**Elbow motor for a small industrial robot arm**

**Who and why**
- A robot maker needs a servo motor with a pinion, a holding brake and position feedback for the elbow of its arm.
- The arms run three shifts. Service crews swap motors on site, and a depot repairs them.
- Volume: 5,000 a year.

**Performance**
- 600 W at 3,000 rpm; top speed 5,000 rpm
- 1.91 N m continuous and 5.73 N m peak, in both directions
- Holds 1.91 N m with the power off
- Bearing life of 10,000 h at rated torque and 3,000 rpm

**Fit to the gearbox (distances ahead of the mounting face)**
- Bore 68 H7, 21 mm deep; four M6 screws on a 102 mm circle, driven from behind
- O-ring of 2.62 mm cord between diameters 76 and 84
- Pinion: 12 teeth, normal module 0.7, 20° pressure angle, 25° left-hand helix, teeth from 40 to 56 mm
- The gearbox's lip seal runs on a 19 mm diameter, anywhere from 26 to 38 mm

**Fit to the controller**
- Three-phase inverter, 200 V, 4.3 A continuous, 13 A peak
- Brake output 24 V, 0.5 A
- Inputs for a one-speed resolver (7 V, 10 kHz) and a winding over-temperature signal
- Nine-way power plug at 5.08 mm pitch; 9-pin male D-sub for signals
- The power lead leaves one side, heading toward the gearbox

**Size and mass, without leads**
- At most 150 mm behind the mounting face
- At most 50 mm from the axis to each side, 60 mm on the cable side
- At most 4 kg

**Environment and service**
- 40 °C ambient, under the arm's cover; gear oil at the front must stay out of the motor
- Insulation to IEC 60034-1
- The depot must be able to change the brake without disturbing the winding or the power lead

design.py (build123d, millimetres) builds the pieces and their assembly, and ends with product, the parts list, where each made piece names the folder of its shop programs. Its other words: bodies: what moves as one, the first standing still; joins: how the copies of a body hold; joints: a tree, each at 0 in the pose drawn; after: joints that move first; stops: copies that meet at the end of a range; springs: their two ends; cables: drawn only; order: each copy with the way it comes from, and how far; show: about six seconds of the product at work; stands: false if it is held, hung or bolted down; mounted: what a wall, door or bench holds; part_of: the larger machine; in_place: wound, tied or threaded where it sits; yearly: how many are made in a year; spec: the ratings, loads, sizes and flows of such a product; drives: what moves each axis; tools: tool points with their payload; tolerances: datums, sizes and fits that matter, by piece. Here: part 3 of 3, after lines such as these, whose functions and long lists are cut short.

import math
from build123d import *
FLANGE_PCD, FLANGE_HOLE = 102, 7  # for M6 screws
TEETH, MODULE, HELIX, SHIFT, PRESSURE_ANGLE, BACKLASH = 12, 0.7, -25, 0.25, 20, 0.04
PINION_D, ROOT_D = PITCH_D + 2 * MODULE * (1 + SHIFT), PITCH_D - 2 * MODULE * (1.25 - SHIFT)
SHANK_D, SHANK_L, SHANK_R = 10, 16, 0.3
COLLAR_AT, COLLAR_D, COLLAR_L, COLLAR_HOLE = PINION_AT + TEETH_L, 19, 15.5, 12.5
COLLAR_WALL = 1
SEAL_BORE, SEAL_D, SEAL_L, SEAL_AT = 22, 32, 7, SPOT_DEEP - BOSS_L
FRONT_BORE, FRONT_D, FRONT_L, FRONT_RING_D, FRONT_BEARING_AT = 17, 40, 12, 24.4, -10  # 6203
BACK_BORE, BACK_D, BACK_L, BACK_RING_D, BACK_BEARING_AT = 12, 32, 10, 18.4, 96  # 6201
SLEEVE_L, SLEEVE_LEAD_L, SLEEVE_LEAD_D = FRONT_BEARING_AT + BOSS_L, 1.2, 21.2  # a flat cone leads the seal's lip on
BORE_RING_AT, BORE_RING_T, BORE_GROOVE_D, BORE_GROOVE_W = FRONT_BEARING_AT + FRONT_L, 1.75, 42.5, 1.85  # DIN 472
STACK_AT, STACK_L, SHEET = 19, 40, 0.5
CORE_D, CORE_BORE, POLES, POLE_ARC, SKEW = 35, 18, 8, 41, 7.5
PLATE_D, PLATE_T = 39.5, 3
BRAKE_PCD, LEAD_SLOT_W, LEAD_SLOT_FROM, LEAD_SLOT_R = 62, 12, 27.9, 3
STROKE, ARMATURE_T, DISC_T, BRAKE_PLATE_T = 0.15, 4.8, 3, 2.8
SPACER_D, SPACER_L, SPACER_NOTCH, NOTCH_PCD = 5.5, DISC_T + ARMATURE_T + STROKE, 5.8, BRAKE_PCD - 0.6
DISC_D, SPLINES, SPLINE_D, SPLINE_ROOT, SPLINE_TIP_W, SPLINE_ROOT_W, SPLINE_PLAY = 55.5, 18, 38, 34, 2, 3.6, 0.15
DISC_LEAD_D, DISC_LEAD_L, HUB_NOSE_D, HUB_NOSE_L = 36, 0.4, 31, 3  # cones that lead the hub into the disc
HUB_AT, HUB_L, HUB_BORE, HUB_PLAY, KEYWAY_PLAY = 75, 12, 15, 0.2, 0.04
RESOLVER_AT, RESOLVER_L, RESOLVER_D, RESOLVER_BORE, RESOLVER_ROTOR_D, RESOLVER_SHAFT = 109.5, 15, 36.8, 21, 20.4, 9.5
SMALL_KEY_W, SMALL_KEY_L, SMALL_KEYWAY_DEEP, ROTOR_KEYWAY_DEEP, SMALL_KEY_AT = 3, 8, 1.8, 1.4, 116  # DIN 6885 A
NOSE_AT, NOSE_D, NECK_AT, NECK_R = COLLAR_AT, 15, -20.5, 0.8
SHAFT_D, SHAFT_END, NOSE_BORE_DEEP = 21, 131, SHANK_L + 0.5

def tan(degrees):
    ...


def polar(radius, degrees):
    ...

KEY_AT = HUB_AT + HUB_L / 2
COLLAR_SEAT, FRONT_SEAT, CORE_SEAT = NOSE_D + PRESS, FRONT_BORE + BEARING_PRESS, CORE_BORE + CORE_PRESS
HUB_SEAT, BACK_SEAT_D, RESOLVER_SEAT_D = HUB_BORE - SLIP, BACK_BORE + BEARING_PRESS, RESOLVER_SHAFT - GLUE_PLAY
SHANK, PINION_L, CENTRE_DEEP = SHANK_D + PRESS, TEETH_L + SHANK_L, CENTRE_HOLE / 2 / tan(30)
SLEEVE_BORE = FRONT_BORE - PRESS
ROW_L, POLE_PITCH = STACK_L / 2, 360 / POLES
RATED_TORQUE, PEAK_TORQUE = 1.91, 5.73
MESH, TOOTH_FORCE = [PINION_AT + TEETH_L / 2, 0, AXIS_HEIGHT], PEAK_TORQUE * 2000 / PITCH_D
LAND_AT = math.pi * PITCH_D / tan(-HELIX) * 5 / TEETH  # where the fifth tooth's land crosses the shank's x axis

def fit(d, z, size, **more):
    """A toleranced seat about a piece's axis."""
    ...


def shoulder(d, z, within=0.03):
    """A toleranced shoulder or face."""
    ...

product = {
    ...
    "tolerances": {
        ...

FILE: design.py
        "Shaft": {"general": "ISO 2768-mK", "datums": [[SHAFT_D / 2 - 1, 0, BORE_RING_AT], [FRONT_SEAT / 2, 0, FRONT_BEARING_AT]], "features": [
            fit(FRONT_SEAT, FRONT_BEARING_AT, "js5"), fit(BACK_SEAT_D, BACK_BEARING_AT + BACK_L / 2, "js5", position=0.01), fit(SHANK_D, NOSE_AT + SHANK_L / 2, "JS6", position=0.01),
            fit(COLLAR_SEAT, COLLAR_AT + COLLAR_L / 2, "js5", position=0.01), fit(CORE_SEAT, STACK_AT + ROW_L, "js6", position=0.02), fit(HUB_SEAT, KEY_AT, "js6"),
            fit(RESOLVER_SEAT_D, SMALL_KEY_AT, "js6", position=0.01), shoulder(HUB_SEAT - 1.5, BACK_BEARING_AT, 0.05), shoulder(BACK_SEAT_D - 1.5, RESOLVER_AT)]},
        # the shank is ground true to the pitch circle within 0.015; collar and sleeve are plunge-ground, without lead, for their seals
        "Pinion": {"general": "ISO 2768-mK", "datums": [[ROOT_D / 2 - 1, 0, PINION_L], [SHANK / 2, 0, LAND_AT]], "features": [fit(SHANK, LAND_AT, "js5", ra=0.4)]},
        "Collar": {"general": "ISO 2768-mK", "datums": [[COLLAR_HOLE / 2 + 0.5, 0, COLLAR_WALL], [NOSE_D / 2, 0, COLLAR_L / 2]], "features": [
            fit(NOSE_D, COLLAR_L / 2, "JS6"), fit(COLLAR_D, COLLAR_L / 2, "h8", position=0.02, ra=0.4)]},
        "Seal sleeve": {"general": "ISO 2768-mK", "datums": [[SLEEVE_LEAD_D / 2 - 0.8, 0, SLEEVE_L], [SLEEVE_BORE / 2, 0, SLEEVE_L / 2]], "features": [
            fit(SLEEVE_BORE, SLEEVE_L / 2, "JS6"), fit(SEAL_BORE, SLEEVE_L / 2, "h8", position=0.02, ra=0.4)]},
        "Balance plate": {"general": "ISO 2768-mK", "datums": [[PLATE_D / 2 - 3, 0, 0]], "features": [fit(CORE_BORE, PLATE_T / 2, "H7", ra=1.6)]},
        "Brake hub": {"general": "ISO 2768-mK", "datums": [[HUB_NOSE_D / 2 - 3, 0, 0]], "features": [fit(HUB_BORE, HUB_L / 2, "H7")]},
        # these three thicknesses set the brake's stroke
        "Brake spacer": {"datums": [[SPACER_D / 2 - 0.6, 0, 0]], "features": [{"at": [SPACER_D / 2 - 0.6, 0, SPACER_L], "place": 0.02}]},
        "Brake armature": {"datums": [[0, BRAKE_PCD / 2, 0]], "features": [{"at": [0, BRAKE_PCD / 2, ARMATURE_T], "place": 0.01}]},
        "Friction disc": {"datums": [[DISC_D / 2 - 2, 0, 0]], "features": [{"at": [DISC_D / 2 - 2, 0, DISC_T], "place": 0.02}]},
    },
    "spec": {
        # the volts are an inverter's, not the mains, and the watts are those at the shaft
        "grams": 3300, "mates": [["Front housing-1", f"PCD {FLANGE_PCD}"]], "volts": 200, "watts": 600, "rpm": 3000, "ambient": 40,
        "loads": [{"joint": "shaft", "newton_metres": PEAK_TORQUE},
                  {"on": "Pinion-1", "at": MESH, "newtons": round(TOOTH_FORCE * math.hypot(1, tan(PRESSURE_ANGLE) / polar(1, HELIX)[0])), "way": [0, 0, -1]},
                  {"on": "Pinion-1", "at": MESH, "newtons": round(TOOTH_FORCE * tan(-HELIX)), "way": [1, 0, 0]}],
    },
}
